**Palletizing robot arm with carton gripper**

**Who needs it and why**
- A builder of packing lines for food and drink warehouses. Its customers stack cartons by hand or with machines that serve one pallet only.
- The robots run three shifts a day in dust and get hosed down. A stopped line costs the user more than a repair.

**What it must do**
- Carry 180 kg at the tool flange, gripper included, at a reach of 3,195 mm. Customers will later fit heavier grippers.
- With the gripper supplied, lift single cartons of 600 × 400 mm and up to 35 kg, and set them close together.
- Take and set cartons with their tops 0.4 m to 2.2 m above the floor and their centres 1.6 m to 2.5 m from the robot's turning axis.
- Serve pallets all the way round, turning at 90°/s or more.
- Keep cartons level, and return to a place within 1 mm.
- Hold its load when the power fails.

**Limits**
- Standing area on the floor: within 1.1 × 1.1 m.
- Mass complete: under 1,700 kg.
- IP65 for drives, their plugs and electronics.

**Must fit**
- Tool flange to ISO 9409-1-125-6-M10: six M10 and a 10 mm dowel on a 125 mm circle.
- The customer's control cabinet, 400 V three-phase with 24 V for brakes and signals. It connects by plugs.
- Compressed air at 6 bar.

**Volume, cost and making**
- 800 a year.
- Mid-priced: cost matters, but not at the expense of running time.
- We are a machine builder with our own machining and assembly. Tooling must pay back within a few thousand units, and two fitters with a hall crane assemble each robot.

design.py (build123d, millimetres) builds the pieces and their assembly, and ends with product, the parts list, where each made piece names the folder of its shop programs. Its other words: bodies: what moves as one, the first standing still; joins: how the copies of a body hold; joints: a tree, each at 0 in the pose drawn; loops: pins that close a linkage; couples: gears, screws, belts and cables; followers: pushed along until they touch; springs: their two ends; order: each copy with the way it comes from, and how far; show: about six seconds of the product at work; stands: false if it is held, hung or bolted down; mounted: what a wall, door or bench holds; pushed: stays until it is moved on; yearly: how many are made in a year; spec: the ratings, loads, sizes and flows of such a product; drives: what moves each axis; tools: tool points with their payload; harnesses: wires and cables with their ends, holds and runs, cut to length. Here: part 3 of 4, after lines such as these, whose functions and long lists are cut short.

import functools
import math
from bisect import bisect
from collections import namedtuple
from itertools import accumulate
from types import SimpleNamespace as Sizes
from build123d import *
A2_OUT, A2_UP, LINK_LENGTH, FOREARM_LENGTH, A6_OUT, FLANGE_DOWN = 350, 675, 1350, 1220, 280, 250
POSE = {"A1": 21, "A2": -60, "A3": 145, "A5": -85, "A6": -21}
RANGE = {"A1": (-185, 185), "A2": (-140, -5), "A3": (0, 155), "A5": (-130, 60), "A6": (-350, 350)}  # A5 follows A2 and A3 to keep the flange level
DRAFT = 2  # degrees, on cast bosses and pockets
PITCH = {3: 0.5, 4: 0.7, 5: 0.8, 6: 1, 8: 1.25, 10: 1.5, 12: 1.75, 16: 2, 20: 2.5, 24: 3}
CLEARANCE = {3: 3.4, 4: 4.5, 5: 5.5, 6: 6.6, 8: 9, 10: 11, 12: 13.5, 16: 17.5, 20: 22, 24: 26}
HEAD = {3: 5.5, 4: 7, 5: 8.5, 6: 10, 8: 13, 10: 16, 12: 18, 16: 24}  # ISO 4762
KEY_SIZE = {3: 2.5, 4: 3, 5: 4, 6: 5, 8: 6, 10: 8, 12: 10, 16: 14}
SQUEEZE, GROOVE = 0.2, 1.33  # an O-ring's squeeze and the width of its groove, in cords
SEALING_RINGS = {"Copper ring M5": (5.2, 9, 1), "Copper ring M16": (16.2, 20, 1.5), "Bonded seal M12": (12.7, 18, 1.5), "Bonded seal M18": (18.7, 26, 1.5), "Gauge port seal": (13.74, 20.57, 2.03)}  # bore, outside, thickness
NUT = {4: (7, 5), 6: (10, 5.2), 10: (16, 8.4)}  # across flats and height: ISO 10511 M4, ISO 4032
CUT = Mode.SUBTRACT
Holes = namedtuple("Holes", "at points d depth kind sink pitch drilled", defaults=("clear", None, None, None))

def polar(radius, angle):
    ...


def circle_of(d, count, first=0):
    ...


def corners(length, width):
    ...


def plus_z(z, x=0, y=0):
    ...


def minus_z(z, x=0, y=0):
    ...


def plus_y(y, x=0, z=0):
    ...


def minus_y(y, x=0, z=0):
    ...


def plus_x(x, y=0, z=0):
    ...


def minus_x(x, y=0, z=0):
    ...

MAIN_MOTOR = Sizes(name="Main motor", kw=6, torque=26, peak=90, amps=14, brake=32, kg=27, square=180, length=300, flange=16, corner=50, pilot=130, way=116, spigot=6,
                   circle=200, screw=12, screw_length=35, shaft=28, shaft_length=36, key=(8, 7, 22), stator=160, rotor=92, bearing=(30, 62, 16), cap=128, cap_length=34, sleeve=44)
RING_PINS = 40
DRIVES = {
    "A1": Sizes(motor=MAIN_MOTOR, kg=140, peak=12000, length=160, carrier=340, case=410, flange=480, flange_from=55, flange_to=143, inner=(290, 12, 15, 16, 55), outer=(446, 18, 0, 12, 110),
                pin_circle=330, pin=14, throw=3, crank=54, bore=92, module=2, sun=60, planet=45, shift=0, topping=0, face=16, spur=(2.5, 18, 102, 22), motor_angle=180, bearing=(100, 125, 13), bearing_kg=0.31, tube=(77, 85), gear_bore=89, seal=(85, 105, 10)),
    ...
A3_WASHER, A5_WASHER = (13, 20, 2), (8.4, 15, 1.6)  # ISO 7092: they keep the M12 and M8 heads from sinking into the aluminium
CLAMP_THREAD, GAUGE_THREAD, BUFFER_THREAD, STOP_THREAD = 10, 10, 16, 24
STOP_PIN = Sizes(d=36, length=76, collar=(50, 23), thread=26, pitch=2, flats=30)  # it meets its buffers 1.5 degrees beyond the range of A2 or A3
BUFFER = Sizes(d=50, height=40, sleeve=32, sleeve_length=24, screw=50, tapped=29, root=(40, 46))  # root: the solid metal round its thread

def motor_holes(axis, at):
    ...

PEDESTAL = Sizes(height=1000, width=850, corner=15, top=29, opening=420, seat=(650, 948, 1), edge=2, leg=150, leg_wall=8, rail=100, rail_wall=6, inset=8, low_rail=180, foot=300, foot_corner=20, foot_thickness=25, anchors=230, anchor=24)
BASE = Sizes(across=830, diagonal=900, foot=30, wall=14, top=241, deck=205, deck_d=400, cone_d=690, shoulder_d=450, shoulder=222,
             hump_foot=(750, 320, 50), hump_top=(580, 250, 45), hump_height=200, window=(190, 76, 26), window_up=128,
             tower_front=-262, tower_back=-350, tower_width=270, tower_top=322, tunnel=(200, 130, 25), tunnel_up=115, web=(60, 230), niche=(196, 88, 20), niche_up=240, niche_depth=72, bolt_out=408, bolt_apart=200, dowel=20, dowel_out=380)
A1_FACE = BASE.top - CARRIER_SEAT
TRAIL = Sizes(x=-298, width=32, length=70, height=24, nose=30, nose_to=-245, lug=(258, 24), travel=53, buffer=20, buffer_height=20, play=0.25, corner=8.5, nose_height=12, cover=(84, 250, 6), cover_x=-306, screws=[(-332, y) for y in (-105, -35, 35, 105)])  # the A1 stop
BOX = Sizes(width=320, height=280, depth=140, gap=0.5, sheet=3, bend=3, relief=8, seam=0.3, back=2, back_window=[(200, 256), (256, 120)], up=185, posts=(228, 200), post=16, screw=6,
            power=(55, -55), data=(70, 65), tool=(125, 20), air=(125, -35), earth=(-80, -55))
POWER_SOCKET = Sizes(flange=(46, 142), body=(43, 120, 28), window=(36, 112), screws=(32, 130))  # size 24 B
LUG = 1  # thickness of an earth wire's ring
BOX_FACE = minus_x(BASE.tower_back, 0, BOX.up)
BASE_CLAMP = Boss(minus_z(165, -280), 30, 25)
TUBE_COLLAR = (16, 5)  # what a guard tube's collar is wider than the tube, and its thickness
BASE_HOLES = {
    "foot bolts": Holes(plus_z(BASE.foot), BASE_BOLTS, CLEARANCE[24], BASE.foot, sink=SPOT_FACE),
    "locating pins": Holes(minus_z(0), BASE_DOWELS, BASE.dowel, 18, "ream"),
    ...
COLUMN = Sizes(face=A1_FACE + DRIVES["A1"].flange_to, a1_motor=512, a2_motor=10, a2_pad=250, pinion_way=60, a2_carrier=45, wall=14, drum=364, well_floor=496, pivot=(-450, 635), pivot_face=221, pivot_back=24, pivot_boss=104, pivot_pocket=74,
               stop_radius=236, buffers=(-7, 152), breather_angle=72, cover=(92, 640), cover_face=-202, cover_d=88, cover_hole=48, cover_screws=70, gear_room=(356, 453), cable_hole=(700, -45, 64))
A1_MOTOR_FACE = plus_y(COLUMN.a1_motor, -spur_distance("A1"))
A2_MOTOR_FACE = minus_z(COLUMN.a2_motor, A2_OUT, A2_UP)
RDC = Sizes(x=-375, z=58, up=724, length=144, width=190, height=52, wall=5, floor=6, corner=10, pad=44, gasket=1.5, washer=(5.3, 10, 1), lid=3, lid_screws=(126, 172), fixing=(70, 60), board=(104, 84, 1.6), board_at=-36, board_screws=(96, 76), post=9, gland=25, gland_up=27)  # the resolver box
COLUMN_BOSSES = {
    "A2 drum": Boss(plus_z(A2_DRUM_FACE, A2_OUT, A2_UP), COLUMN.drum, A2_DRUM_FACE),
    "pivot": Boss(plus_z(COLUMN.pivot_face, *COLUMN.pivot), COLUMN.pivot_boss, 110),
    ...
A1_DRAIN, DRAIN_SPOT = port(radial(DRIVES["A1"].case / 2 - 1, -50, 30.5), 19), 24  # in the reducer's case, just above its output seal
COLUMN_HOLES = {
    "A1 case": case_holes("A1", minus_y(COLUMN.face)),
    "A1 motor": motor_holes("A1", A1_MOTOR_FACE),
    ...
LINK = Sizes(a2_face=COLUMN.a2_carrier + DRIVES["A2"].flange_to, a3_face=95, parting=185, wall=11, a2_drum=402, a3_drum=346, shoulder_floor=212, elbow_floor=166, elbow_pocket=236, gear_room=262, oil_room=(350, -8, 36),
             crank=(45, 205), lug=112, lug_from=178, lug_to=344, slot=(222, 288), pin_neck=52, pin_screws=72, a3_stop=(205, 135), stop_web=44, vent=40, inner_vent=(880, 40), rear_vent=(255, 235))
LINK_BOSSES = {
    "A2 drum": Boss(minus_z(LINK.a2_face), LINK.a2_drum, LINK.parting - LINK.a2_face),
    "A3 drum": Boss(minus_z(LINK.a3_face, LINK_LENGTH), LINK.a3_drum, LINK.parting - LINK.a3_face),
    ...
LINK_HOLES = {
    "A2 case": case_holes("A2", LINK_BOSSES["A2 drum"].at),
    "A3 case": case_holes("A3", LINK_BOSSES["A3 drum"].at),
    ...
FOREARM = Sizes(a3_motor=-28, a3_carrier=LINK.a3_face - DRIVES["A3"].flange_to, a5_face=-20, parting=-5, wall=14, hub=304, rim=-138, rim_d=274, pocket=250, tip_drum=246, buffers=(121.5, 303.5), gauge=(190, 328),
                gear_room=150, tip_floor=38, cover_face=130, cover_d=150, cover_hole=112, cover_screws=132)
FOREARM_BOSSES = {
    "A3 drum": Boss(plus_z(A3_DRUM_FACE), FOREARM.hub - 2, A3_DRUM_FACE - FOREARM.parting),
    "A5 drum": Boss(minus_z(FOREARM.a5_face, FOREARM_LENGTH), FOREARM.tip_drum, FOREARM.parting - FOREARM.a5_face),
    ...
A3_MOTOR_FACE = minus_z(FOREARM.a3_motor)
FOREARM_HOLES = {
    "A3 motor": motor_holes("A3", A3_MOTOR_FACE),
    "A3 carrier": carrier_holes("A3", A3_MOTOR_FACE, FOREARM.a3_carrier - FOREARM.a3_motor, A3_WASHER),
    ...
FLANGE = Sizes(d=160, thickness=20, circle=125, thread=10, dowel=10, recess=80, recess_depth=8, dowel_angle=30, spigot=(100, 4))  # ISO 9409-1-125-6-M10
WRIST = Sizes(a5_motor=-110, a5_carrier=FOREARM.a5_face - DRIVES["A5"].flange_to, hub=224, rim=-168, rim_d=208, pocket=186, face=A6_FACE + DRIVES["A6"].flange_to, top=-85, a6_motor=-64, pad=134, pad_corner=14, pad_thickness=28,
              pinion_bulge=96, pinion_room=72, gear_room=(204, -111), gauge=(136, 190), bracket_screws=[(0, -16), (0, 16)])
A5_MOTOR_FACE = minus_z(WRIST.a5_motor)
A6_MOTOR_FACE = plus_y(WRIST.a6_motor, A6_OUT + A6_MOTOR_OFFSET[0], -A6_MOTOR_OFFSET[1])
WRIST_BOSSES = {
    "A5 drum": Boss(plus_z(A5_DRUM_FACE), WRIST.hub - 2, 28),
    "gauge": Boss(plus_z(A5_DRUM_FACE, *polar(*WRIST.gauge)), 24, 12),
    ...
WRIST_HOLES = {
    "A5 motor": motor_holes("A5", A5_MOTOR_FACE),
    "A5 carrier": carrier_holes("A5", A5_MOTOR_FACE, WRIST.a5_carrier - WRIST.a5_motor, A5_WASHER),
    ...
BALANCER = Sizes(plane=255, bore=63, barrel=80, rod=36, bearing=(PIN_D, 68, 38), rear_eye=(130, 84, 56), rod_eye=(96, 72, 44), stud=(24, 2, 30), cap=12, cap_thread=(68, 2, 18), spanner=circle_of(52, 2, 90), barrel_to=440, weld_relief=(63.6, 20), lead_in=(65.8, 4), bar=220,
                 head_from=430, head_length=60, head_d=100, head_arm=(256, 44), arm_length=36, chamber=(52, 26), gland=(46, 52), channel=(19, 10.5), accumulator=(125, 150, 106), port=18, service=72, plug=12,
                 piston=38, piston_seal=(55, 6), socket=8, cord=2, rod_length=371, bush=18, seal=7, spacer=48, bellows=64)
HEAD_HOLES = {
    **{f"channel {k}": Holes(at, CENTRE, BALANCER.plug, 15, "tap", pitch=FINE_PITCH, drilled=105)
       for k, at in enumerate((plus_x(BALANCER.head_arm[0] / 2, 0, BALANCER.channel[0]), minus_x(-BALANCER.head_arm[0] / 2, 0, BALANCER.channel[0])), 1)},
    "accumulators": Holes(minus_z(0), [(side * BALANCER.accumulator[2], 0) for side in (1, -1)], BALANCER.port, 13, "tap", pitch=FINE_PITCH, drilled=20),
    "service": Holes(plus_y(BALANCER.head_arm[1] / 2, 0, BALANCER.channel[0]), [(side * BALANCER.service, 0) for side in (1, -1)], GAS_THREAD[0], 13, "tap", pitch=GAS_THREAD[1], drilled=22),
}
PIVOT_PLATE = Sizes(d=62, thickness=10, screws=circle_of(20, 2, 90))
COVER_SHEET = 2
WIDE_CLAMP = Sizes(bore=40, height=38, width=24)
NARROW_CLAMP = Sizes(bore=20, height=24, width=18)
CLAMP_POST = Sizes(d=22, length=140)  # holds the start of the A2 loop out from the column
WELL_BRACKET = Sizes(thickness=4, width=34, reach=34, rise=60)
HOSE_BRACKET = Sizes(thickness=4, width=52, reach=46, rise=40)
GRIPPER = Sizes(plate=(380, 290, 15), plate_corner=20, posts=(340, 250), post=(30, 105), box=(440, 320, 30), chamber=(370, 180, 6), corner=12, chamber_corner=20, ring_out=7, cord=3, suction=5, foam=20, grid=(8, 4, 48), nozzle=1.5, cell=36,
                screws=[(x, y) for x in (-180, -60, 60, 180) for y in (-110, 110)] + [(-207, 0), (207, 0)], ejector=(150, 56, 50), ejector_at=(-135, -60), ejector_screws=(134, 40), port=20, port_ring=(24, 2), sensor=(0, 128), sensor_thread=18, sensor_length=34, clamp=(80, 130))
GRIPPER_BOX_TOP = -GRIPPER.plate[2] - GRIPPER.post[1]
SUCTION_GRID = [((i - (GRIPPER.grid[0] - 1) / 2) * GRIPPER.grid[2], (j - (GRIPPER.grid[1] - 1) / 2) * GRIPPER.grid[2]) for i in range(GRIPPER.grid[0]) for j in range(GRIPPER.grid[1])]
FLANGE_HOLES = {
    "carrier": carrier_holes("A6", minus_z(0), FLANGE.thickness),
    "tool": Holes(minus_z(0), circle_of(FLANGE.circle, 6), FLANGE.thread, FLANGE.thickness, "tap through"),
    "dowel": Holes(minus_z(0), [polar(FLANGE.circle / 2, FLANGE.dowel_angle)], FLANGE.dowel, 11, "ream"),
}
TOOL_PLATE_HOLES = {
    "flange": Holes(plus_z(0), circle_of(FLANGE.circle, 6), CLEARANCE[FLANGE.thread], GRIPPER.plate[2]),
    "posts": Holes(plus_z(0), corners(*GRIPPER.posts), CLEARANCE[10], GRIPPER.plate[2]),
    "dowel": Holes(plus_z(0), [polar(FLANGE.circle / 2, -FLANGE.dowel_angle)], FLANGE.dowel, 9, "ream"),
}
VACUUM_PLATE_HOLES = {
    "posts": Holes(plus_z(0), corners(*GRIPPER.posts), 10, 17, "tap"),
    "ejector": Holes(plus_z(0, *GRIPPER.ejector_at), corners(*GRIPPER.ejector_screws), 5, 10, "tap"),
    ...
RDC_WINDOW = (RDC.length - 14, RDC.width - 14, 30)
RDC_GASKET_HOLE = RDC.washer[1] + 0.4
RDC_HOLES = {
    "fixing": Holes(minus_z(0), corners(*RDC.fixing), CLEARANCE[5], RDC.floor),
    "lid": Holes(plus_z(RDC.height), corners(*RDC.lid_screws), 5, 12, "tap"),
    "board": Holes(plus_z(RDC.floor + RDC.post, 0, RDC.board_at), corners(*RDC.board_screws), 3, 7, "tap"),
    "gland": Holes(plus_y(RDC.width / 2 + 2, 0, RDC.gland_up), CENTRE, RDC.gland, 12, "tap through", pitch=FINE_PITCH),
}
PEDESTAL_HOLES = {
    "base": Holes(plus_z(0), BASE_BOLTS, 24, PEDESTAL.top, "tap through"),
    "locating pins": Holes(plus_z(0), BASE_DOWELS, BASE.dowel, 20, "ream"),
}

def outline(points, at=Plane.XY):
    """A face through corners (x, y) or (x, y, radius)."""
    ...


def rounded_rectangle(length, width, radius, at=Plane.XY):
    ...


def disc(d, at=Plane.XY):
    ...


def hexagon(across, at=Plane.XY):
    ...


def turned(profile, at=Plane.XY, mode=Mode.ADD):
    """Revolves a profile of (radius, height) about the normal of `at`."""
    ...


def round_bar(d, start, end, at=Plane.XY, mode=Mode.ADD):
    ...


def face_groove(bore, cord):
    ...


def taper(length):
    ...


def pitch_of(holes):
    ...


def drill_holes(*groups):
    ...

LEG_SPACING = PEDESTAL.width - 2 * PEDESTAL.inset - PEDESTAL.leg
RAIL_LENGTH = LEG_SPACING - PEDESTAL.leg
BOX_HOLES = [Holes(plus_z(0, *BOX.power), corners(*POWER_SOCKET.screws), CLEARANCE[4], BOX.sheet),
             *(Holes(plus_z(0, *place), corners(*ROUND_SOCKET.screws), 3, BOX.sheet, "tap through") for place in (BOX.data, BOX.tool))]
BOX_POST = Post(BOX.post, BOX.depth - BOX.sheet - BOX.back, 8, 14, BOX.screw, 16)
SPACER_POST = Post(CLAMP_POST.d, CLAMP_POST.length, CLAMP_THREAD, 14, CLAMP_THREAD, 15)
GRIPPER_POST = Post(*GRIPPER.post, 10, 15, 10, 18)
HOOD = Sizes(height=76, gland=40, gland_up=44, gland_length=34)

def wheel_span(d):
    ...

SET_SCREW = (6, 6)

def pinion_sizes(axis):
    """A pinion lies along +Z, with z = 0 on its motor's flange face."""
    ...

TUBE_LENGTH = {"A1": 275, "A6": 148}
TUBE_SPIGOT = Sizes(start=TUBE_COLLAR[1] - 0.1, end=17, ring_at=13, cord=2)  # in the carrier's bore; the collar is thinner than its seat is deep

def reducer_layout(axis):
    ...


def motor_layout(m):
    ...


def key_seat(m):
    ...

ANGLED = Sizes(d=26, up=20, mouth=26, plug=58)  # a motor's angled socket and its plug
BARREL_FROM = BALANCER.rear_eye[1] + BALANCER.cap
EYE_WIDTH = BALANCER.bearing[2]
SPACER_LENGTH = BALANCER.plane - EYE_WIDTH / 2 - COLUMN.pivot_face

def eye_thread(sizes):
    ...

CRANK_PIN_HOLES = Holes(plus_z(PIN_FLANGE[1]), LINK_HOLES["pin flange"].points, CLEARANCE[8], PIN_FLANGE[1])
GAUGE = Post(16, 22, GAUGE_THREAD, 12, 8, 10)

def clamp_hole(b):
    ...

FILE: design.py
def resolver_box_outside(stock=0):
    r = RDC
    with BuildPart() as outside:
        extrude(rounded_rectangle(r.length, r.width, r.corner, plus_z(r.height + stock)), -r.height - 2 * stock, taper=DRAFT)
        sections = []
        for z in (-stock, r.height + stock):  # the gland's pad
            side, face = r.pad / 2 + taper(z), RDC_HOLES["gland"].at.origin.Y + (stock + taper(z) if stock else 0)
            sections.append(outline([(-side, 0), (side, 0), (side, face), (-side, face)], plus_z(z)))
        loft(sections, ruled=True)
    return outside.part


def resolver_box_room(stock=0):
    r = RDC
    inset = r.wall + taper(r.height)
    with BuildPart() as room:
        with BuildSketch(plus_z(r.floor)):
            Rectangle(r.length - 2 * inset, r.width - 2 * inset)
            with Locations(*corners(*r.lid_screws)):
                RectangleRounded(18, 18, 7, mode=CUT)
        extrude(amount=r.height, taper=-DRAFT)
        for x, y in corners(*r.board_screws):
            round_bar(8, 0, r.post + stock, plus_z(r.floor, x, y + r.board_at), CUT)
    return room.part


def make_resolver_box():
    with BuildPart() as box:
        add(resolver_box_outside())
        add(resolver_box_room(), mode=CUT)
        drill_holes(*RDC_HOLES.values())
    return box.part


def make_resolver_lid(thickness=RDC.lid, window=False):
    with BuildPart() as lid:
        with BuildSketch():
            RectangleRounded(RDC.length, RDC.width, RDC.corner)
            with Locations(*corners(*RDC.lid_screws)):
                Circle((RDC_GASKET_HOLE if window else CLEARANCE[5]) / 2, mode=CUT)
            if window:
                RectangleRounded(*RDC_WINDOW, mode=CUT)
        extrude(amount=thickness)
    return lid.part


def make_resolver_gasket():
    return make_resolver_lid(RDC.gasket, window=True)


def make_resolver_board():
    with BuildPart() as board:
        with BuildSketch():
            Rectangle(*RDC.board[:2])
            with Locations(*corners(*RDC.board_screws)):
                Circle(1.6, mode=CUT)
        extrude(amount=RDC.board[2])
    return board.part


def make_cable_gland():
    with BuildPart() as gland:
        round_bar(RDC.gland, -9, 0)
        extrude(hexagon(30), 18)
        turned([(0, 18), (14, 18), (14, 27, 4), (0, 27)])
        round_bar(17, -9, 27, mode=CUT)
    return gland.part


# ================================================================ gripper
def make_tool_plate():
    g = GRIPPER
    with BuildPart() as plate:
        with BuildSketch():
            RectangleRounded(*g.plate[:2], g.plate_corner)
            Circle(DRIVES["A6"].tube[0] / 2, mode=CUT)
        extrude(amount=-g.plate[2])
        drill_holes(*TOOL_PLATE_HOLES.values())
    return plate.part


def round_chamber(out, at=Plane.XY):
    """The vacuum chamber's outline, so much further out."""
    return rounded_rectangle(*(size + 2 * out for size in GRIPPER.chamber[:2]), max(GRIPPER.chamber_corner + out, 2), at)


def make_chamber_o_ring():
    g = GRIPPER
    path = round_chamber(g.ring_out, plus_z((0.5 - SQUEEZE) * g.cord)).outer_wire()
    with BuildPart() as ring:
        sweep(disc(g.cord, Plane(path @ 0, z_dir=path % 0)), path)
    return ring.part


def make_vacuum_plate():
    g = GRIPPER
    with BuildPart() as plate:
        extrude(rounded_rectangle(*g.box[:2], g.corner), -g.box[2])
        under, half = plus_z(-g.box[2]), round(GROOVE * g.cord) / 2
        extrude(round_chamber(0, under), g.chamber[2], mode=CUT)
        extrude(round_chamber(g.ring_out + half, under) - round_chamber(g.ring_out - half, under), (1 - SQUEEZE) * g.cord, mode=CUT)
        drill_holes(*VACUUM_PLATE_HOLES.values())
    return plate.part


def gripper_layer(thickness, screw_hole):
    """A sheet under the vacuum plate."""
    g = GRIPPER
    with BuildPart() as layer:
        with BuildSketch():
            RectangleRounded(*g.box[:2], g.corner)
            with Locations(*g.screws):
                Circle(screw_hole / 2, mode=CUT)
            with Locations(g.sensor):
                Circle(g.sensor_thread / 2 + 1, mode=CUT)
        extrude(amount=thickness)
    return layer.part


NOZZLES = Holes(plus_z(GRIPPER.suction), SUCTION_GRID, GRIPPER.nozzle, GRIPPER.suction)  # a cell that the carton leaves open loses 18 l a minute


def make_suction_plate():
    with BuildPart() as plate:
        add(gripper_layer(GRIPPER.suction, CLEARANCE[5]))
        drill_holes(NOZZLES)
    return plate.part


def make_suction_foam():
    with BuildPart() as foam:
        add(gripper_layer(GRIPPER.foam, 15))
        drill_holes(Holes(plus_z(GRIPPER.foam), SUCTION_GRID, GRIPPER.cell, GRIPPER.foam))
    return foam.part


def make_ejector():
    g = GRIPPER
    length, width, height = g.ejector
    with BuildPart() as ejector:
        extrude(rounded_rectangle(length, width, 5), 8)
        extrude(rounded_rectangle(length - 34, width, 5), height)
        extrude(rounded_rectangle(60, 30, 3, plus_z(height, 20)), 24)  # valve and vacuum switch
        round_bar(30, 0, length / 2 + 4, minus_x(0, 0, 30))  # silencer
        round_bar(g.port, 0, 20, mode=CUT)
        face_groove(*g.port_ring)
        drill_holes(Holes(plus_z(8), corners(*g.ejector_screws), CLEARANCE[5], 8))
    return ejector.part


def make_carton_sensor():
    with BuildPart() as sensor:
        round_bar(GRIPPER.sensor_thread, -GRIPPER.sensor_length, 22)
        extrude(hexagon(24), 4)
    return sensor.part


# ================================================================ standard fasteners
def make_cap_screw(thread, length):
    with BuildPart() as screw:
        turned([(0, -length), (thread / 2 - 0.5, -length), (thread / 2, 0.5 - length), (thread / 2, 0), (HEAD[thread] / 2, 0), (HEAD[thread] / 2, 0.9 * thread), (HEAD[thread] / 2 - 0.1 * thread, thread), (0, thread)])
        extrude(hexagon(KEY_SIZE[thread], plus_z(thread)), -0.55 * thread, mode=CUT)
    return screw.part


def make_hexagon_bolt(length):
    with BuildPart() as bolt:
        extrude(hexagon(36), 15)
        round_bar(24, -length, 0)
    return bolt.part


def make_dowel(d, length):
    with BuildPart() as dowel:
        Cylinder(d / 2, length, align=(Align.CENTER, Align.CENTER, Align.MIN))
        chamfer(dowel.edges().filter_by(GeomType.CIRCLE), 1)
    return dowel.part


def make_diamond_pin():
    """Its flats face the round pin, so that the distance between the two holes may stray."""
    with BuildPart() as pin:
        add(make_dowel(BASE.dowel, 35))
        round_bar(BASE.dowel + 0.035, 2, 20)  # the p6 shank
        with BuildSketch(plus_z(20)):
            Circle(BASE.dowel)
            Rectangle(2 * BASE.dowel, 6, mode=CUT)
        extrude(amount=15, mode=CUT)
    return pin.part


def make_set_screw():
    with BuildPart() as screw:
        round_bar(SET_SCREW[0], -SET_SCREW[1], 0)
        extrude(hexagon(3), -2.5, mode=CUT)
    return screw.part


# ================================================================ where the links stand
ON_FLOOR = Rot(0, 0, 90)
ON_BASE = Pos(0, 0, PEDESTAL.height) * ON_FLOOR
ON_COLUMN = ON_BASE * Rot(0, 0, POSE["A1"]) * Rot(90, 0, 0)
ON_LINK = ON_COLUMN * Pos(A2_OUT, A2_UP) * Rot(0, 0, -POSE["A2"])
ON_FOREARM = ON_LINK * Pos(LINK_LENGTH, 0) * Rot(0, 0, -POSE["A3"])
ON_WRIST = ON_FOREARM * Pos(FOREARM_LENGTH, 0) * Rot(0, 0, -POSE["A5"])
ON_FLANGE = ON_WRIST * plus_y(-FLANGE_DOWN, A6_OUT).location * Rot(0, 0, POSE["A6"])
ON_PIVOT = ON_COLUMN * Pos(*COLUMN.pivot, BALANCER.plane)
ON_CRANK = ON_LINK * Pos(*LINK.crank, BALANCER.plane)
PULL = (ON_PIVOT.inverse() * ON_CRANK).position
ON_CYLINDER = ON_PIVOT * Rot(0, 0, math.degrees(math.atan2(PULL.Y, PULL.X)))
ON_BOX = ON_BASE * BOX_FACE.offset(BOX.depth).location
ON_RDC = ON_COLUMN * COLUMN_BOSSES["resolver box"].at.location
ON_VACUUM_PLATE = ON_FLANGE * Pos(0, 0, GRIPPER_BOX_TOP)
FLIP = Rot(180, 0, 0)

# For each axis: where its reducer and motor sit, the bodies that carry case, carrier and motor, the way the case turns on the carrier, and the way the motor's plugs point.
AXES = {
    "A1": Sizes(at=ON_BASE * Pos(0, 0, A1_FACE), case_turn=POSE["A1"], motor=ON_COLUMN * A1_MOTOR_FACE.location, case="column", carrier="base", housing="column", sense=1, roll=180, plugs=160),
    "A2": Sizes(at=ON_COLUMN * Pos(A2_OUT, A2_UP, COLUMN.a2_carrier), case_turn=-POSE["A2"], motor=ON_COLUMN * A2_MOTOR_FACE.location, case="link arm", carrier="column", housing="column", sense=-1, roll=180, plugs=-90),
    "A3": Sizes(at=ON_FOREARM * Pos(0, 0, FOREARM.a3_carrier), case_turn=POSE["A3"], motor=ON_FOREARM * A3_MOTOR_FACE.location, case="link arm", carrier="forearm", housing="forearm", sense=1, roll=0, plugs=-25),
    "A5": Sizes(at=ON_WRIST * Pos(0, 0, WRIST.a5_carrier), case_turn=POSE["A5"], motor=ON_WRIST * A5_MOTOR_FACE.location, case="forearm", carrier="wrist", housing="wrist", sense=1, roll=-90, plugs=-25),
    "A6": Sizes(at=ON_FLANGE * Pos(0, 0, FLANGE.thickness), case_turn=-POSE["A6"], motor=ON_WRIST * A6_MOTOR_FACE.location, case="wrist", carrier="flange", housing="wrist", sense=-1, roll=90, plugs=-60),
}

# ================================================================ order of assembly: each step also places its copies
PLACES, BODIES, JOINS, JOINTS, COUPLES, SCREWS = {}, {"base": []}, [], [], [], set()


def point(place, x=0, y=0, z=0):
    return [round(v, 4) for v in (place * Pos(x, y, z)).position]


def direction(place, x=0, y=0, z=1):
    return [round(v, 7) for v in ((place * Pos(x, y, z)).position - place.position).normalized()]


def copy(piece, body, place):
    PLACES.setdefault(piece, []).append(place)
    name = f"{piece}-{len(PLACES[piece])}"
    BODIES.setdefault(body, []).append(name)
    return name


def last(piece):
    return f"{piece}-{len(PLACES[piece])}"


def put(piece, body, *places, way=(0, 0, 1), travel=60, join=None):
    """A step: copies of a piece come in along `way` of their own frame."""
    names = [copy(piece, body, place) for place in places]
    JOINS.extend([name, *join] for name in names if join)
    return {"put": names, "from": direction(places[0], *way), "travel": travel}


def group(name, steps, way, travel):
    return [{"group": name, "steps": steps}, {"put": [f"@{name}"], "from": way, "travel": travel}]


def mouths(frame, holes, lift=0):
    return [frame * holes.at.location * Pos(x, y, lift - (holes.sink or (0, 0))[1]) for x, y in holes.points]


def screws(thread, length, body, places, painted=False):
    SCREWS.add((thread, length, painted))
    return put(screw_name(thread, length, painted), body, *places, travel=length + 5)


def sealed(piece, ring, body, *places):
    """Plugs or fittings go into their ports, each on a sealing ring."""
    return [put(ring, body, *places, travel=20), put(piece, body, *(place * Pos(0, 0, SEALING_RINGS[ring][2]) for place in places), travel=30)]


def screw_name(thread, length, painted):
    return f"{'Painted screw' if painted else 'Screw'} M{thread}x{length}"


def hinge(name, on, place, moves=None, **more):
    JOINTS.append({"name": name, "type": "hinge", "on": on, "moves": moves or name, "at": point(place), "axis": direction(place), **more})


def crank_turn(axis):
    return RING_PINS * AXES[axis].case_turn


def sun_turn(axis):
    return -crank_turn(axis) * DRIVES[axis].planet / DRIVES[axis].sun


def reducer(axis):
    """The reducer goes into its case's seat and is screwed on."""
    a, d, k = AXES[axis], DRIVES[axis], reducer_layout(axis)
    case = a.at * Rot(0, 0, a.case_turn)
    unit = [copy(f"{axis} reducer case", a.case, case), copy(f"{axis} reducer carrier", a.carrier, a.at), copy(f"{axis} output seal", a.case, case * Pos(0, 0, k.case_from)),
            copy(f"{axis} case O-ring", a.case, case * Pos(0, 0, k.ring_at)), *(copy(f"{axis} main bearing", a.case, case * Pos(0, 0, z)) for z in (k.head, k.end))]
    if d.spur:
        unit += bearing(f"{axis} centre bearing", f"{axis} centre gear", a.carrier, a.at * Pos(0, 0, d.length - d.bearing[2]), 1)["put"]
    else:
        unit.append(copy(f"{axis} carrier O-ring", a.carrier, a.at))
    for n, side in enumerate((1, -1), 1):
        place = a.at * Pos(*polar(side * d.throw, 90 + crank_turn(axis)), k.middle - side * (k.disc / 2 + 1.1))
        unit.append(copy(f"{axis} cycloid disc", f"{axis} disc {n}", place * Rot(90 - 90 * side, 0, 0)))
        hinge(f"{axis} disc {n}", f"{axis} crank 1", place * Pos(*k.cranks[0]))  # it orbits on all three cranks without turning
        COUPLES.append({"follows": f"{axis} disc {n}", "drive": axis, "ratio": -a.sense * RING_PINS, "between": [unit[-1], unit[0]], "unit": True})
    for n, centre in enumerate(k.cranks, 1):
        unit.append(copy(f"{axis} crank", f"{axis} crank {n}", a.at * Pos(*centre) * Rot(0, 0, crank_turn(axis))))
        hinge(f"{axis} crank {n}", a.carrier, a.at * Pos(*centre, k.end))
        COUPLES.append({"follows": f"{axis} crank {n}", "drive": f"{axis} disc 1", "ratio": -1, "between": [unit[-1], f"{axis} cycloid disc-1"], "unit": True})
    heads = [case * Pos(x, y, d.flange_from) * FLIP for x, y in circle_of(*d.outer[:3])]
    return [{"put": unit, "from": direction(a.at, z=-1), "travel": 120}, screws(*d.outer[3:], a.case, heads, painted=True)]


def bearing(name, inner_body, outer_body, place, way):
    return {"put": [copy(f"{name} inner ring", inner_body, place), copy(f"{name} outer ring", outer_body, place)], "from": direction(place, z=way), "travel": 50}


def hollow_drive(axis, housing):
    """Seal, centre gear with its bearings, reducer and guard tube go into the housing from below."""
    a, d = AXES[axis], DRIVES[axis]
    body, top, width = f"{axis} centre gear", wheel_span(d)[1] + 3, d.bearing[2]
    tube = a.at * Pos(0, 0, FLANGE.spigot[1] * (axis == "A6") - TUBE_COLLAR[1])
    steps = [put(f"{axis} tube seal", a.housing, a.at * Pos(0, 0, top + width + 2.2 + d.seal[2]) * FLIP, travel=150, join=(housing, "press")),  # its rubber jacket is 0.3 over the bore; drawn at size
             *group(body, [put(body, body, a.at * Rot(0, 0, sun_turn(axis))), bearing(f"{axis} gear bearing", body, a.housing, a.at * Pos(0, 0, top), 1)], direction(a.at, z=-1), 150),
             *reducer(axis),
             *group(f"{axis} tube", [put(f"{axis} guard tube", a.carrier, tube), put(f"{axis} tube O-ring", a.carrier, tube * Pos(0, 0, TUBE_SPIGOT.ring_at), travel=300)], direction(a.at, z=-1), 300)]
    JOINS.extend([f"{axis} {name} bearing inner ring-1", f"{body}-1", "press"] for name in ("gear", "centre"))
    hinge(body, a.housing, a.at * Pos(0, 0, top))
    # The gear's hinge is on the case and the crank's on the carrier: the second term is the turn of one on the other.
    COUPLES.append({"follows": body, "drive": f"{axis} crank 1", "ratio": -d.planet / d.sun - 1 / RING_PINS, "between": [f"{body}-1", f"{axis} crank-1"]})
    return steps


def socket_places(axis):
    a, m = AXES[axis], DRIVES[axis].motor
    return [a.motor * Rot(0, 0, a.roll) * plus_x(m.square / 2 - 3, y, z).location * Rot(0, 0, a.plugs) for y, z in motor_layout(m).sockets]


def plug_places(axis):
    return [place * plus_x(ANGLED.mouth, 0, ANGLED.up).location for place in socket_places(axis)]


def motor(axis):
    """The pinion is keyed to the motor, which then goes into its pilot."""
    a, d = AXES[axis], DRIVES[axis]
    m, k, p, rotor = d.motor, motor_layout(d.motor), pinion_sizes(axis), f"{axis} rotor"
    case = a.motor * Rot(0, 0, a.roll)
    turn = d.motor_angle + 180 + 180 / p.teeth - (sun_turn(axis) - a.case_turn) * d.spur[2] / p.teeth if d.spur else -sun_turn(axis)
    shaft = a.motor * Rot(0, 0, turn)
    unit = [*(copy(f"{m.name} {part}", a.housing, case * Pos(0, 0, z)) for part, z in (("case", 0), ("stator", 0), ("brake", 0), ("resolver", k.resolver[1]), ("bearing", k.bearings[0]), ("bearing", k.bearings[1]),
                                                                                      ("shaft seal", -m.spigot), ("O-ring", -m.spigot / 2))),
            *(copy(f"{m.name} socket", a.housing, place) for place in socket_places(axis)), copy(f"{m.name} rotor", rotor, shaft)]
    a.sockets = unit[-3:-1]
    a.by = [last(f"{m.name} stator"), last(f"{m.name} rotor")]
    hinge(rotor, a.housing, a.motor * Pos(0, 0, k.bearings[0]))
    mate, teeth = (f"{axis} centre gear", d.spur[2]) if d.spur else (f"{axis} crank", d.planet)
    COUPLES.append({"follows": rotor, "drive": mate if d.spur else f"{mate} 1", "ratio": (-1 if d.spur else 1) * teeth / p.teeth, "between": [f"{axis} pinion-1", f"{mate}-1"]})
    steps = [{"put": unit}, put(f"{m.name} key", rotor, shaft * key_seat(m).location, travel=20), put(f"{axis} pinion", rotor, shaft * FLIP),
             put("Set screw", rotor, *mouths(shaft * FLIP, p.screw, SET_SCREW[1] - (m.sleeve - m.shaft) / 2), travel=15)]
    return [*group(f"{axis} motor", steps, direction(a.motor), 420), screws(m.screw, m.screw_length, a.housing, mouths(a.motor, motor_holes(axis, Plane.XY), m.flange))]


def along_cylinder(s):
    return ON_CYLINDER * plus_x(s).location


def counterbalance():
    """It is pinned on without pressure, and filled afterwards."""
    b = BALANCER
    head, rod_end = along_cylinder(b.head_from), PULL.length - b.rod_eye[1]
    rod = along_cylinder(rod_end - b.rod_length)
    back, side = (0, 0, -1), Pos(0, 0, -EYE_WIDTH / 2)
    steps = [put("Cylinder head", "cylinder", head), put("Cylinder barrel", "cylinder", along_cylinder(BARREL_FROM), way=back, join=("Cylinder head-1", "weld")),  # a fillet weld all round
             put("Rod seal", "cylinder", head * Pos(0, 0, b.gland[1]) * FLIP, travel=420),
             put("Rod bush", "cylinder", head * Pos(0, 0, b.chamber[1]), way=back, travel=420, join=("Cylinder head-1", "press")),
             *group("piston", [put("Piston rod", "rod", rod), put("Piston O-ring", "rod", rod * Pos(0, 0, b.socket / 2), way=back), put("Piston", "rod", rod * Pos(0, 0, b.socket - b.piston), way=back),
                               put("Piston seal", "rod", rod * Pos(0, 0, b.socket - (b.piston + b.piston_seal[1]) / 2 + 0.5), way=back)], direction(rod, z=-1), 620),
             put("Rod bellows", "cylinder", head * Pos(0, 0, b.head_length), travel=160), put("Rod eye", "rod", ON_CYLINDER * Pos(PULL.length, 0) * Rot(0, 0, 180), way=(-1, 0, 0)),
             put("Cylinder cap", "cylinder", along_cylinder(b.rear_eye[1]), way=back), put("Cylinder eye", "cylinder", ON_CYLINDER, way=(-1, 0, 0)),
             bearing("Eye bearing", "column", "cylinder", ON_PIVOT * side, 1), bearing("Eye bearing", "link arm", "rod", ON_CRANK * side, 1),
             *(step for n in (1, 2) for step in sealed("Channel plug", "Bonded seal M12", "cylinder", *mouths(head, HEAD_HOLES[f"channel {n}"]))),
             *sealed("Accumulator", "Bonded seal M18", "cylinder", *mouths(head, HEAD_HOLES["accumulators"])),
             *(step for piece, place in zip(("Pressure gauge", "Fill valve"), mouths(head, HEAD_HOLES["service"])) for step in sealed(piece, "Gauge port seal", "cylinder", place))]
    JOINS.extend([["Eye bearing outer ring-1", "Cylinder eye-1", "press"], ["Eye bearing outer ring-2", "Rod eye-1", "press"]])
    spacer, plate = side * Pos(0, 0, -SPACER_LENGTH), ON_COLUMN * minus_z(COLUMN.pivot_back, *COLUMN.pivot).location
    pin = ON_LINK * LINK_BOSSES["lug"].at.location
    return [put("Pin spacer", "column", ON_PIVOT * spacer), put("Pin spacer", "link arm", ON_CRANK * spacer, travel=130), *group("counterbalance", steps, direction(ON_CYLINDER, -0.3, 1, 0), 400),
            put("Pivot pin", "column", ON_PIVOT * side.inverse(), travel=260), put("Pivot plate", "column", plate, travel=150),
            screws(8, 25, "column", [plate * Pos(x, y, PIVOT_PLATE.thickness) for x, y in PIVOT_PLATE.screws]),
            put("Crank pin", "link arm", pin, travel=150), screws(8, 20, "link arm", mouths(pin, CRANK_PIN_HOLES))]


def pedestal():
    p = PEDESTAL
    sides = [ON_FLOOR * Rot(0, 0, 90 * n) for n in range(4)]
    legs = [side * Pos(LEG_SPACING / 2, LEG_SPACING / 2) for side in sides]
    steps = [put("Pedestal foot", "base", *legs), put("Pedestal leg", "base", *(leg * Pos(0, 0, p.foot_thickness) for leg in legs))]
    JOINS.extend([f"Pedestal leg-{n}", other, "weld"] for n in range(1, 5) for other in (f"Pedestal foot-{n}", "Pedestal top-1"))  # MAG fillet welds
    for height in (p.low_rail, p.height - p.top - p.rail / 2):
        for n, side in enumerate(sides):
            place = side * plus_x(-RAIL_LENGTH / 2, LEG_SPACING / 2 + (p.leg - p.rail) / 2 - 2 * p.leg_wall, height).location
            steps.append(put("Pedestal rail", "base", place, way=(1, 0, 0), travel=150))
            JOINS.extend([last("Pedestal rail"), f"Pedestal leg-{leg % 4 + 1}", "weld"] for leg in (n, n + 1))
    pins = zip(("Base dowel", "Diamond pin"), mouths(ON_BASE, PEDESTAL_HOLES["locating pins"], -20))
    return [*steps, put("Pedestal top", "base", ON_BASE), *(put(piece, "base", place, join=("Pedestal top-1", "press")) for piece, place in pins)]  # driven into blind H7 holes and shut in by the base frame; the round m6 pin is drawn at size


def base_and_column():
    feet = BASE_HOLES["foot bolts"]
    steps = [put("Rotating column", "column", ON_COLUMN), *hollow_drive("A1", "Rotating column-1"), put("Base frame", "base", ON_BASE, way=(0, 0, -1), travel=150),
             screws(*DRIVES["A1"].inner[3:], "base", mouths(ON_BASE, BASE_HOLES["A1 carrier"])), clamp("base", "base", ON_BASE * BASE_CLAMP.at.location)]
    track = ON_BASE * Pos(TRAIL.x, 0, BASE.tower_top - TRAIL.height)
    return [*group("base and column", steps, [0, 0, 1], 100),
            *(put(piece, "base", place * Pos(0, 0, lift), travel=80) for place in mouths(ON_BASE, feet) for piece, lift in (("Base washer", 0), ("Base bolt", 4))),
            put("Trailing buffer", "base", *(track * Pos(0, side * (TRAIL.travel + (TRAIL.length + TRAIL.buffer) / 2)) for side in (1, -1)), travel=40, join=("Base frame-1", "glue")),
            put("Trailing stop", "trailing stop", track, travel=40),
            put("Stop cover", "base", ON_BASE * Pos(TRAIL.cover_x, 0, BASE.tower_top), way=(-1, 0, 0), travel=100), screws(8, 20, "base", mouths(ON_BASE, BASE_HOLES["stop cover"], TRAIL.cover[2]))]


HOLDS = {}


def clamp(name, body, place, size=WIDE_CLAMP):
    step = put("Wide clamp" if size is WIDE_CLAMP else "Narrow clamp", body, place, travel=15)
    HOLDS[name] = {"by": step["put"][0], "at": point(place, z=size.height), "along": direction(place, 1, 0, 0)}
    return step


def buffers(body, frame, bosses):
    places = [frame * boss.at.location for name, boss in bosses.items() if "buffer" in name]
    return [*({"put": [copy("Buffer", body, place), copy("Buffer sleeve", body, place)], "from": direction(place), "travel": 30} for place in places), screws(BUFFER_THREAD, BUFFER.screw, body, [place * Pos(0, 0, BUFFER.sleeve_length) for place in places])]


def arm():
    right = direction(ON_COLUMN)
    left = direction(ON_COLUMN, z=-1)
    link = [put("Link arm", "link arm", ON_LINK), *reducer("A2"), *reducer("A3"), put("Stop pin", "link arm", *(ON_LINK * LINK_BOSSES[f"{axis} stop"].at.location for axis in ("A2", "A3")))]
    forearm = [put("Forearm", "forearm", ON_FOREARM), *reducer("A5"), *buffers("forearm", ON_FOREARM, FOREARM_BOSSES)]
    wrist = [put("Wrist housing", "wrist", ON_WRIST), *hollow_drive("A6", "Wrist housing-1"), put("Tool flange", "flange", ON_FLANGE, way=(0, 0, -1)), screws(*DRIVES["A6"].inner[3:], "flange", mouths(ON_FLANGE, FLANGE_HOLES["carrier"]))]
    return [*buffers("column", ON_COLUMN, COLUMN_BOSSES),
            *group("link arm", link, right, 200), screws(*DRIVES["A2"].inner[3:], "column", mouths(ON_COLUMN, COLUMN_HOLES["A2 carrier"])),
            *group("forearm", forearm, left, 200), put("Carrier washer", "forearm", *mouths(ON_FOREARM, FOREARM_HOLES["A3 carrier"]), travel=20),
            screws(*DRIVES["A3"].inner[3:], "forearm", mouths(ON_FOREARM, FOREARM_HOLES["A3 carrier"], A3_WASHER[2])),
            *group("wrist", wrist, left, 300), put("Wrist washer", "wrist", *mouths(ON_WRIST, WRIST_HOLES["A5 carrier"]), travel=20),
            screws(*DRIVES["A5"].inner[3:], "wrist", mouths(ON_WRIST, WRIST_HOLES["A5 carrier"], A5_WASHER[2]))]


def fittings(body, frame, table):
    ports = [step for word, piece in (("oil", "Oil plug"), ("breather", "Breather")) for name, holes in table.items() if word in name for step in sealed(piece, "Copper ring M16", body, *mouths(frame, holes))]
    return [*ports, *(put("Gauge cartridge", body, *mouths(frame, holes), travel=40) for name, holes in table.items() if "gauge" in name)]


def covers():
    steps = []
    for piece, body, frame, holes in (("Column cover", "column", ON_COLUMN, COLUMN_HOLES["cover"]), ("Forearm cover", "forearm", ON_FOREARM, FOREARM_HOLES["cover"])):
        steps += [put(piece, body, frame * holes.at.location), screws(5, 10, body, mouths(frame, holes, COVER_SHEET))]
    return steps


def harness_clamps():
    def on(frame, bosses, name, turn=0):
        return frame * bosses[name].at.location * Rot(0, 0, turn)

    def nutted(name, body, frame, sizes, size):
        place = frame * clamp_hole(sizes).at.location * Rot(0, 0, 90)
        return clamp(name, body, place, size), put("Nut M10", body, place * Pos(0, 0, -sizes.thickness) * FLIP, travel=12)

    well, ring, hose = on(ON_COLUMN, COLUMN_BOSSES, "well post", 90), on(ON_COLUMN, COLUMN_BOSSES, "ring clamp"), on(ON_WRIST, WRIST_BOSSES, "bracket")
    return [put("Well bracket", "column", well), screws(10, 16, "column", [well * Pos(0, 0, WELL_BRACKET.thickness)]), *nutted("well", "column", well, WELL_BRACKET, WIDE_CLAMP),
            clamp("side", "column", on(ON_COLUMN, COLUMN_BOSSES, "side clamp", -40)), clamp("tip", "column", on(ON_COLUMN, COLUMN_BOSSES, "tip clamp", 100)),
            put("Clamp post", "column", ring), clamp("ring", "column", ring * Pos(0, 0, CLAMP_POST.length)),
            clamp("shoulder", "link arm", on(ON_LINK, LINK_BOSSES, "shoulder clamp", -35)), clamp("elbow", "link arm", on(ON_LINK, LINK_BOSSES, "elbow clamp")),
            *(clamp(f"forearm {n}", "forearm", on(ON_FOREARM, FOREARM_BOSSES, f"clamp {n}", -12)) for n in (1, 2, 3)),
            clamp("branch", "forearm", on(ON_FOREARM, FOREARM_BOSSES, "branch clamp", 50), NARROW_CLAMP),
            clamp("wrist", "wrist", on(ON_WRIST, WRIST_BOSSES, "clamp"), NARROW_CLAMP), clamp("wrist top", "wrist", on(ON_WRIST, WRIST_BOSSES, "top clamp", -45), NARROW_CLAMP),
            put("Hose bracket", "wrist", hose), screws(6, 16, "wrist", mouths(ON_WRIST, WRIST_HOLES["bracket"], HOSE_BRACKET.thickness)),
            clamp("gripper", "flange", ON_VACUUM_PLATE * Rot(0, 0, GRIPPER.clamp[1]) * Pos(GRIPPER.clamp[0], 0), NARROW_CLAMP),
            *nutted("loop", "wrist", hose, HOSE_BRACKET, NARROW_CLAMP)]


def electrics():
    r, board = RDC, ON_RDC * RDC_HOLES["board"].at.location
    power, air, earth = (ON_BOX * Pos(*place) for place in (BOX.power, BOX.air, BOX.earth))
    floor = [ON_RDC * Pos(x, y, r.floor) for x, y in corners(*r.fixing)]
    box = [put("Connection box", "base", ON_BOX), put("Power socket", "base", power), screws(4, 12, "base", mouths(ON_BOX, BOX_HOLES[0], 4)),
           put("Nut M4", "base", *(place * FLIP for place in mouths(ON_BOX, BOX_HOLES[0], -BOX.sheet))),
           screws(6, 16, "base", [earth]), *(put("Nut M6", "base", earth * FLIP * Pos(0, 0, BOX.sheet + lift)) for lift in (0, NUT[6][1] + LUG)),  # the earth stud, on bare metal
           put("Round socket", "base", ON_BOX * Pos(*BOX.data), ON_BOX * Pos(*BOX.tool)), screws(3, 6, "base", [place for holes in BOX_HOLES[1:] for place in mouths(ON_BOX, holes, 3)]),
           put("Air union", "base", air), put("Air union nut", "base", air * Pos(0, 0, -BOX.sheet) * FLIP)]
    plugs = {axis: put("Motor plug", AXES[axis].housing, *plug_places(axis), travel=15) for axis in AXES}
    plugs["A2"] = {"put": plugs["A2"]["put"], "path": [[length * v for v in direction(ON_COLUMN, *way)] for length, way in ((12, (0, 0, 1)), (32, (-1, 0, 0)), (300, (0, 0, -1)))]}
    return [put("Resolver box", "column", ON_RDC), put("Copper ring M5", "column", *floor), screws(5, 16, "column", [place * Pos(0, 0, SEALING_RINGS["Copper ring M5"][2]) for place in floor]),
            put("Resolver board", "column", board), screws(3, 6, "column", mouths(ON_RDC, RDC_HOLES["board"], r.board[2])), put("Cable gland", "column", *mouths(ON_RDC, RDC_HOLES["gland"])),
            *plugs.values(),
            screws(6, 12, "base", mouths(ON_BASE, BASE_HOLES["earth"], LUG)), put("Box back", "base", ON_BASE * BOX_FACE.location), put("Box post", "base", *mouths(ON_BASE, BASE_HOLES["box posts"], BOX.back)),
            *group("connection box", box, direction(ON_BOX), 160), screws(6, 16, "base", [ON_BOX * Pos(x, y) for x, y in corners(*BOX.posts)]),
            put("Power plug", "base", power * Pos(0, 0, POWER_SOCKET.body[2])),
            put("Resolver gasket", "column", ON_RDC * Pos(0, 0, r.height)), put("Lid washer", "column", *mouths(ON_RDC, RDC_HOLES["lid"])),  # the lid stops on them with the foam squeezed by a third
            put("Resolver lid", "column", ON_RDC * Pos(0, 0, r.height + r.washer[2])), screws(5, 12, "column", mouths(ON_RDC, RDC_HOLES["lid"], r.lid + r.washer[2]))]


def gripper():
    g, down = GRIPPER, (0, 0, -1)
    under = ON_VACUUM_PLATE * Pos(0, 0, -g.box[2])
    steps = [put("Vacuum plate", "flange", ON_VACUUM_PLATE), put("Chamber O-ring", "flange", under, way=down), put("Suction plate", "flange", under * Pos(0, 0, -g.suction), way=down),
             screws(5, 16, "flange", mouths(ON_VACUUM_PLATE, VACUUM_PLATE_HOLES["suction plate"], g.suction)),
             put("Suction foam", "flange", under * Pos(0, 0, -g.suction - g.foam), way=down, join=("Suction plate-1", "glue")),
             *(put(piece, "flange", ON_VACUUM_PLATE * Pos(*g.ejector_at)) for piece in ("Ejector O-ring", "Ejector")), screws(5, 16, "flange", mouths(ON_VACUUM_PLATE, VACUUM_PLATE_HOLES["ejector"], 8)),
             put("Carton sensor", "flange", ON_VACUUM_PLATE * Pos(*g.sensor)), put("Gripper post", "flange", *mouths(ON_VACUUM_PLATE, VACUUM_PLATE_HOLES["posts"]))]
    return [put("Flange dowel", "flange", *mouths(ON_FLANGE, FLANGE_HOLES["dowel"], -11), join=("Tool flange-1", "press")), put("Tool plate", "flange", ON_FLANGE, way=down),
            screws(10, 30, "flange", mouths(ON_FLANGE, FLANGE_HOLES["tool"], g.plate[2])), *group("gripper", steps, [0, 0, -1], 100), screws(10, 30, "flange", mouths(ON_FLANGE, TOOL_PLATE_HOLES["posts"]))]


for axis, on, moves in (("A1", "base", "column"), ("A2", "column", "link arm"), ("A3", "link arm", "forearm"), ("A5", "forearm", "wrist"), ("A6", "wrist", "flange")):
    hinge(axis, on, AXES[axis].at * Pos(0, 0, reducer_layout(axis).middle) * (Pos() if DRIVES[axis].spur else FLIP), moves, range=[end - POSE[axis] for end in RANGE[axis]])
hinge("cylinder", "column", ON_PIVOT)
JOINTS += [{"name": "rod", "type": "slide", "on": "cylinder", "moves": "rod", "at": point(along_cylinder(BALANCER.head_from)), "axis": direction(along_cylinder(0))},
           {"name": "trailing stop", "type": "slide", "on": "base", "moves": "trailing stop", "at": point(ON_BASE, TRAIL.x, 0, BASE.tower_top - TRAIL.height / 2), "axis": direction(ON_BASE, 0, 1, 0), "range": [-TRAIL.travel, TRAIL.travel]}]
ORDER = [*pedestal(), *base_and_column(), *fittings("base", ON_BASE, BASE_HOLES), *fittings("column", ON_COLUMN, COLUMN_HOLES), *fittings("column", PLACES["A1 reducer case"][0], {"oil drain": A1_DRAIN}),
         *arm(), *(step for axis in AXES for step in motor(axis)), *counterbalance(),
         *fittings("link arm", ON_LINK, LINK_HOLES), *fittings("forearm", ON_FOREARM, FOREARM_HOLES), *fittings("wrist", ON_WRIST, WRIST_HOLES), *covers(), *gripper(), *harness_clamps(), *electrics()]

# ================================================================ wiring
# The cabinet is left out. Its rails come in at the connection box:
#   motors    400 V three-phase, one amplifier each (A1 to A3 14 A, 18 A at a standstill; A5 and A6 5 A), fused and limited in the cabinet: power socket, a screened cable to each motor's power plug
#   brakes    24 V, 1 A each, from the cabinet's brake outputs: two cores of that cable; they close without current
#   resolvers 24 V, 0.4 A at most, and RS-485 from the data socket to the resolver board (fused, 5 V and 3.3 V made there); a screened cable from J1 to J5 to each resolver and winding sensor
#   gripper   24 V, 0.3 A, the valve's output (current stops the suction) and two inputs from the tool socket; air at 6 bar from the union
#   earth     a core in each motor cable, and a wire each from the power socket to the base frame and to the stud of the connection box
# All cables are torsion-rated to 360 degrees a metre each way: A1 asks 255, A6 330.
# The stop buttons are on the cabinet and its pendant: they take the amplifiers' power away and drop the brakes.
MOTOR_CORES = {"U": "black", "V": "brown", "PE": "green-yellow", "BRAKE+": "red", "BRAKE-": "blue", "W": "grey"}
RESOLVER_CORES = ("EXC", "EXC_RETURN", "SIN", "BIAS", "COS", "BIAS", "TEMP", "GND")
DATA_CORES = ("+24V", "GND", "RS485_A", "RS485_B")
PAIR_COLOURS = ("white", "brown", "green", "yellow", "grey", "pink", "blue", "red")  # DIN 47100
TOOL_CORES = {"valve": {"TOOL_24V": "brown", "RELEASE": "white", "TOOL_0V": "blue", "VACUUM": "black"}, "sensor": {"SENSOR_24V": "brown", "SENSOR_0V": "blue", "CARTON": "black"}}
SLEEVE, CONDUIT = "braid", "conduit 34"


def resolver_net(axis, core):
    return f"{axis}_{core}" if core in ("SIN", "COS", "TEMP") else core


def end(on, by, place, z=0, **more):
    return {"on": on, "by": by, "at": point(place, z=z), "out": direction(place), **more}


def breakout(frame, at, along):
    return {"at": point(frame, *at), "along": direction(frame, *along)}


def led(frame, *points):
    return [point(frame, *p) for p in points]

def robot_harness():
    ejector, earth = ON_VACUUM_PLATE * Pos(*GRIPPER.ejector_at), mouths(ON_BASE, BASE_HOLES["earth"])[0]
    ends = {"power": end("Connection box-1", "heavy-duty 32", ON_BOX * Pos(*BOX.power) * FLIP, 14, drawn="Power socket-1", amps=40, mm2=4),
            **{name: end("Connection box-1", "M23 12", ON_BOX * Pos(*place) * FLIP, 12, drawn=f"Round socket-{n}", keyed="insert turned") for n, (name, place) in enumerate((("data", BOX.data), ("tool", BOX.tool)), 1)},
            "air": end("Air union-1", "fitting", ON_BOX * Pos(*BOX.air) * FLIP, 20),
            "earth": {**end("Screw M6x12-1", "ring M6", earth), "out": direction(ON_BASE, 0, -1, 0), "row": direction(earth)},  # under the screw's head, on a spot left bare
            "box earth": {**end("Nut M6-1", "ring M6", PLACES["Nut M6"][0], NUT[6][1]), "out": direction(ON_BOX, 1, 0, 0), "row": direction(ON_BOX, z=-1)},
            "board": {"board": "Resolver board-1", "ref": "J6"},
            "ejector": end("Ejector-1", "fitting", ejector * plus_y(GRIPPER.ejector[1] / 2, -20, 26).location), "valve": end("Ejector-1", "M12 4", ejector * plus_y(15, 10, GRIPPER.ejector[2] + 12).location),
            "sensor": end("Carton sensor-1", "mould", ON_VACUUM_PLATE * Pos(*GRIPPER.sensor), 22)}
    cables = [{"kind": "4x0.22 screened twisted-pair robot cable", "from": "data", "to": "board", "cores": [[net, str(n), str(n), colour, 0.4 * (n < 3)] for n, (net, colour) in enumerate(zip(DATA_CORES, PAIR_COLOURS), 1)]},
              {"kind": "PU hose", "d": 8, "from": "air", "to": "ejector"},
              *({"kind": f"{len(cores)}x0.25 robot cable", "from": "tool", "to": name, "cores": [[net, str(4 * k + n), str(n), colour, 0.15] for n, (net, colour) in enumerate(cores.items(), 1)]}
                for k, (name, cores) in enumerate(TOOL_CORES.items()))]
    for k, (axis, d) in enumerate(DRIVES.items()):
        for n, (name, pins, place) in enumerate(zip(("motor", "resolver"), (6, 12), plug_places(axis))):
            ends[f"{axis} {name}"] = end(AXES[axis].sockets[n], f"M23 {pins}", place, ANGLED.plug, drawn=f"Motor plug-{2 * k + n + 1}")
        ends[f"{axis} board"] = {"board": "Resolver board-1", "ref": f"J{k + 1}", "keyed": "numbered sleeves, and lengths that reach one socket only"}
        cables += [{"kind": f"6x{4 if d.motor is MAIN_MOTOR else 1} screened robot cable 600 V", "from": "power", "to": f"{axis} motor",
                    "cores": [[f"{axis}_{core}" if core != "PE" else core, str(6 * k + n), str(n), colour, d.motor.amps if core in "UVW" else int(core != "PE")] for n, (core, colour) in enumerate(MOTOR_CORES.items(), 1)]},
                   {"kind": "8x0.14 screened twisted-pair robot cable", "from": f"{axis} board", "to": f"{axis} resolver",
                    "cores": [[resolver_net(axis, core), str(n), str(n), colour, 0.03] for n, (core, colour) in enumerate(zip(RESOLVER_CORES, PAIR_COLOURS), 1)]}]
    holds = {**HOLDS, "gland": {"by": "Cable gland-1", **breakout(PLACES["Cable gland"][0], (0, 0, 9), (0, 0, 1))},
             "crest": breakout(ON_COLUMN, (-60, 775, -165), (-3, -1, -2.5)), "cheek": breakout(ON_COLUMN, (150, 698, -46), (1, 0, 0)),
             "rear": breakout(ON_COLUMN, (-335, 760, -180), (-4, -0.5, 3)), "neck": breakout(ON_WRIST, (140, -15, -75), (0, 1, -5))}
    runs = [{"via": ["power", 248, "base"], "cover": "ties"}, *([name, 290, "base"] for name in ("data", "tool", "air")), ["power", 245, *led(ON_BASE, (-400, 20, 190)), "earth"], ["power", 160, "box earth"],
            {"via": ["base", 730, *led(ON_BASE, (-130, 0, 95), (-20, 0, 150), (0, 0, 260), (0, 0, 480)), "well"], "cover": SLEEVE},
            {"via": ["well", 250, *led(ON_COLUMN, (30, 670, -25)), "cheek"], "cover": SLEEVE}, ["cheek", 153, "A2 motor"], ["cheek", 140, "A2 resolver"],
            {"via": ["well", 340, *led(ON_COLUMN, (-3, 700, -15), (-15, 775, -90)), "crest"], "cover": SLEEVE}, ["crest", 330, *led(ON_COLUMN, (-180, 795, -210)), "A1 motor"],
            {"via": ["crest", 320, *led(ON_COLUMN, (-210, 755, -235)), "rear", 150, "gland"], "cover": SLEEVE}, ["rear", 130, "A1 resolver"],
            ["gland", 115, "board"], *(["gland", 110 if axis == "A1" else 105, f"{axis} board"] for axis in DRIVES),
            {"via": ["crest", 205, "side", 430, *led(ON_COLUMN, (-370, 545, -140)), "tip", 720, *led(ON_COLUMN, (-400, 450, 260), (-200, 405, 395)), "ring"], "cover": f"grey {CONDUIT}"},
            {"via": ["ring", 620, *led(ON_COLUMN, (195, 385, 355), (250, 520, 250)), "shoulder", 1320, *led(ON_LINK, (250, -55, 255), (1100, 0, 225)), "elbow",
                     1050, *led(ON_LINK, (1440, -20, 290), (1450, -200, 300), (1250, -360, 210)), "forearm 1"], "cover": CONDUIT},
            {"via": ["forearm 1", 250, "forearm 2", 225, "forearm 3"], "cover": "conduit 29"},
            {"via": ["forearm 3", 680, *led(ON_WRIST, (-70, 20, 170), (40, -160, 170)), "wrist"], "cover": "spiral"},
            {"via": ["forearm 1", 470, *led(ON_FOREARM, (595, 15, 140), (535, -45, 100), (420, -58, 60)), "branch"], "cover": SLEEVE},
            ["branch", 425, *led(ON_FOREARM, (250, -125, -90), (160, -195, -170)), "A3 motor"], ["branch", 365, *led(ON_FOREARM, (240, -100, -110), (150, -135, -165)), "A3 resolver"],
            {"via": ["wrist", 340, *led(ON_WRIST, (345, -80, 160), (280, -40, 100)), "wrist top", 130, "neck"], "cover": SLEEVE},
            ["neck", 235, *led(ON_WRIST, (140, 65, -180)), "A5 motor"], ["neck", 215, *led(ON_WRIST, (115, 65, -165)), "A5 resolver"], ["neck", 145, "A6 motor"], ["neck", 180, *led(ON_WRIST, (140, -35, -170)), "A6 resolver"],
            {"via": ["wrist", 350, *led(ON_WRIST, (390, -150, 130), (432, -110, 30)), "loop", 1060, *led(ON_WRIST, (490, 90, -75), (390, 215, -45), (265, 110, 15), (280, -220, 0)), "gripper"], "cover": "grey conduit 16"},
            ["gripper", 205, *led(ON_VACUUM_PLATE, (-130, 70, 26)), "ejector"], ["gripper", 155, *led(ON_VACUUM_PLATE, (-105, 70, 50)), "valve"], ["gripper", 190, *led(ON_VACUUM_PLATE, (-70, 115, 45), (-25, 128, 70)), "sensor"]]
    return {"name": "Robot", "after": "Box post-1", "ends": ends, "holds": holds, "runs": runs, "cables": cables, "wires": [["PE", f"power.{pin}", f"{name}.1", "4 mm2 green-yellow"] for pin, name in ((31, "earth"), (32, "box earth"))]}


def supply_harness():
    """The first 1.2 m of the cabinet's motor cable."""
    gland = PLACES["Power plug"][0] * minus_y(-POWER_SOCKET.body[1] / 2, 0, HOOD.gland_up).location
    ends = {"hood": end("Power socket-1", "heavy-duty 32", gland, HOOD.gland_length, drawn="Power plug-1", amps=40), "cabinet": {"by": "open", "at": point(ON_FLOOR, -800, -BOX.power[0], 14), "out": direction(ON_FLOOR, 1, 0, 0)}}
    return {"name": "Supply", "ends": ends, "runs": [["hood", 1200, "cabinet"]], "cables": [{"kind": "motor cable", "d": 26, "from": "hood", "to": "cabinet"}]}


HARNESSES = [robot_harness(), supply_harness()]

# ================================================================ the list of pieces
ORANGE, BLACK, WHITE = "#e2541f paint", "#2b2b2d paint", "#e9e9e6 paint"
IRON, CAST_ALUMINIUM, ALUMINIUM, MILD, S355, C45, ALLOY, GEAR_STEEL, FREE_CUTTING = (
    "ductile iron", "aluminium A356", "aluminium 6061-T6", "mild steel S235", "structural steel S355", "steel C45", "alloy steel 42CrMo4", "case-hardening steel 16MnCr5", "free-cutting steel 11SMnPb30")
# Forearm and wrist housing are of A356-T6: the foundry solution-treats and ages them before they are milled. The grade is listed without its temper


def female(*groups):
    return [{"male": False, "d": h.d, "pitch": pitch_of(h), "from": point(place), "to": point(place, z=-h.depth)} for h in groups for place in mouths(Pos(), h)]


def thread(d, pitch, start, end, male=True):
    return [{"male": male, "d": d, "pitch": pitch, "from": [0, 0, start], "to": [0, 0, end]}]


def stud(p):
    return thread(p.stud, PITCH[p.stud], 0, -p.stud_length)


def planned(table):
    """The threads of a casting that made pieces screw into."""
    return female(*(holes for name, holes in table.items() if name.endswith(("gauge", "stop", "posts", "ring clamp"))))


MADE = {
    "Pedestal top": (MILD, WHITE), "Pedestal foot": (MILD, WHITE), "Pedestal leg": (MILD, WHITE), "Pedestal rail": (MILD, WHITE),
    "Base frame": (IRON, BLACK, planned(BASE_HOLES)), "Rotating column": (IRON, ORANGE, planned(COLUMN_HOLES)), "Link arm": (IRON, ORANGE, planned(LINK_HOLES)),
    "Forearm": (CAST_ALUMINIUM, ORANGE, planned(FOREARM_HOLES)), "Wrist housing": (CAST_ALUMINIUM, ORANGE, planned(WRIST_HOLES)), "Tool flange": (ALLOY, "blackened steel"),
    **{f"{axis} pinion": (GEAR_STEEL, "steel") for axis in DRIVES},
    **{f"{axis} centre gear": (GEAR_STEEL, "steel") for axis in TUBE_LENGTH}, **{f"{axis} guard tube": (C45, "blackened steel") for axis in TUBE_LENGTH},
    "Trailing stop": (ALLOY, "blackened steel"), "Trailing buffer": ("rubber NBR", "black rubber"), "Stop cover": (MILD, BLACK), "Stop pin": (ALLOY, ORANGE, thread(STOP_THREAD, STOP_PIN.pitch, 0, -STOP_PIN.thread)),
    "Connection box": ("steel DC01", "#3c3a3a paint"), "Box back": ("steel DC01", "#3c3a3a paint"), "Box post": (FREE_CUTTING, "zinc steel", stud(BOX_POST)), "Clamp post": (FREE_CUTTING, "zinc steel", stud(SPACER_POST)), "Gauge cartridge": (FREE_CUTTING, "zinc steel", stud(GAUGE)),
    "Cylinder head": (S355, BLACK), "Cylinder barrel": (S355, BLACK, thread(*BALANCER.cap_thread[:2], 0, BALANCER.cap_thread[2], False)),
    "Cylinder cap": (C45, "blackened steel", thread(*BALANCER.stud[:2], 0, -BALANCER.stud[2]) + thread(*BALANCER.cap_thread[:2], BALANCER.cap, BALANCER.cap + BALANCER.cap_thread[2])),
    "Cylinder eye": (C45, BLACK, female(eye_thread(BALANCER.rear_eye))), "Rod eye": (C45, BLACK, female(eye_thread(BALANCER.rod_eye))),
    "Piston rod": (ALLOY, "chrome", thread(*BALANCER.stud[:2], 0, -BALANCER.stud[2]) + thread(*BALANCER.stud[:2], BALANCER.rod_length, BALANCER.rod_length + BALANCER.stud[2])),
    "Piston": ("cast iron", "cast iron", thread(*BALANCER.stud[:2], 0, BALANCER.piston, False)),
    "Pivot pin": (ALLOY, "blackened steel"), "Crank pin": (ALLOY, "blackened steel"), "Pin spacer": (C45, "blackened steel"), "Pivot plate": (S355, ORANGE),
    "Column cover": ("stainless steel 304", "stainless steel"), "Forearm cover": ("steel DC01", ORANGE), "Well bracket": (S355, "zinc steel"), "Hose bracket": (S355, "zinc steel"),
    "Resolver box": (CAST_ALUMINIUM, BLACK), "Resolver lid": ("aluminium 5052-H32", BLACK), "Resolver gasket": ("foam", "black rubber"), "Resolver board": ("FR4", "green plastic"),
    "Tool plate": (ALUMINIUM, "aluminium"), "Gripper post": (ALUMINIUM, "aluminium", stud(GRIPPER_POST)), "Vacuum plate": (ALUMINIUM, BLACK, planned(VACUUM_PLATE_HOLES)),
    "Suction plate": ("aluminium 5052-H32", "aluminium"), "Suction foam": ("foam", "black rubber"),
}


def bought(name, finish, material, grams, **more):
    return {"bought": name, "finish": finish, "material": material, "grams": round(grams, 1), **more}
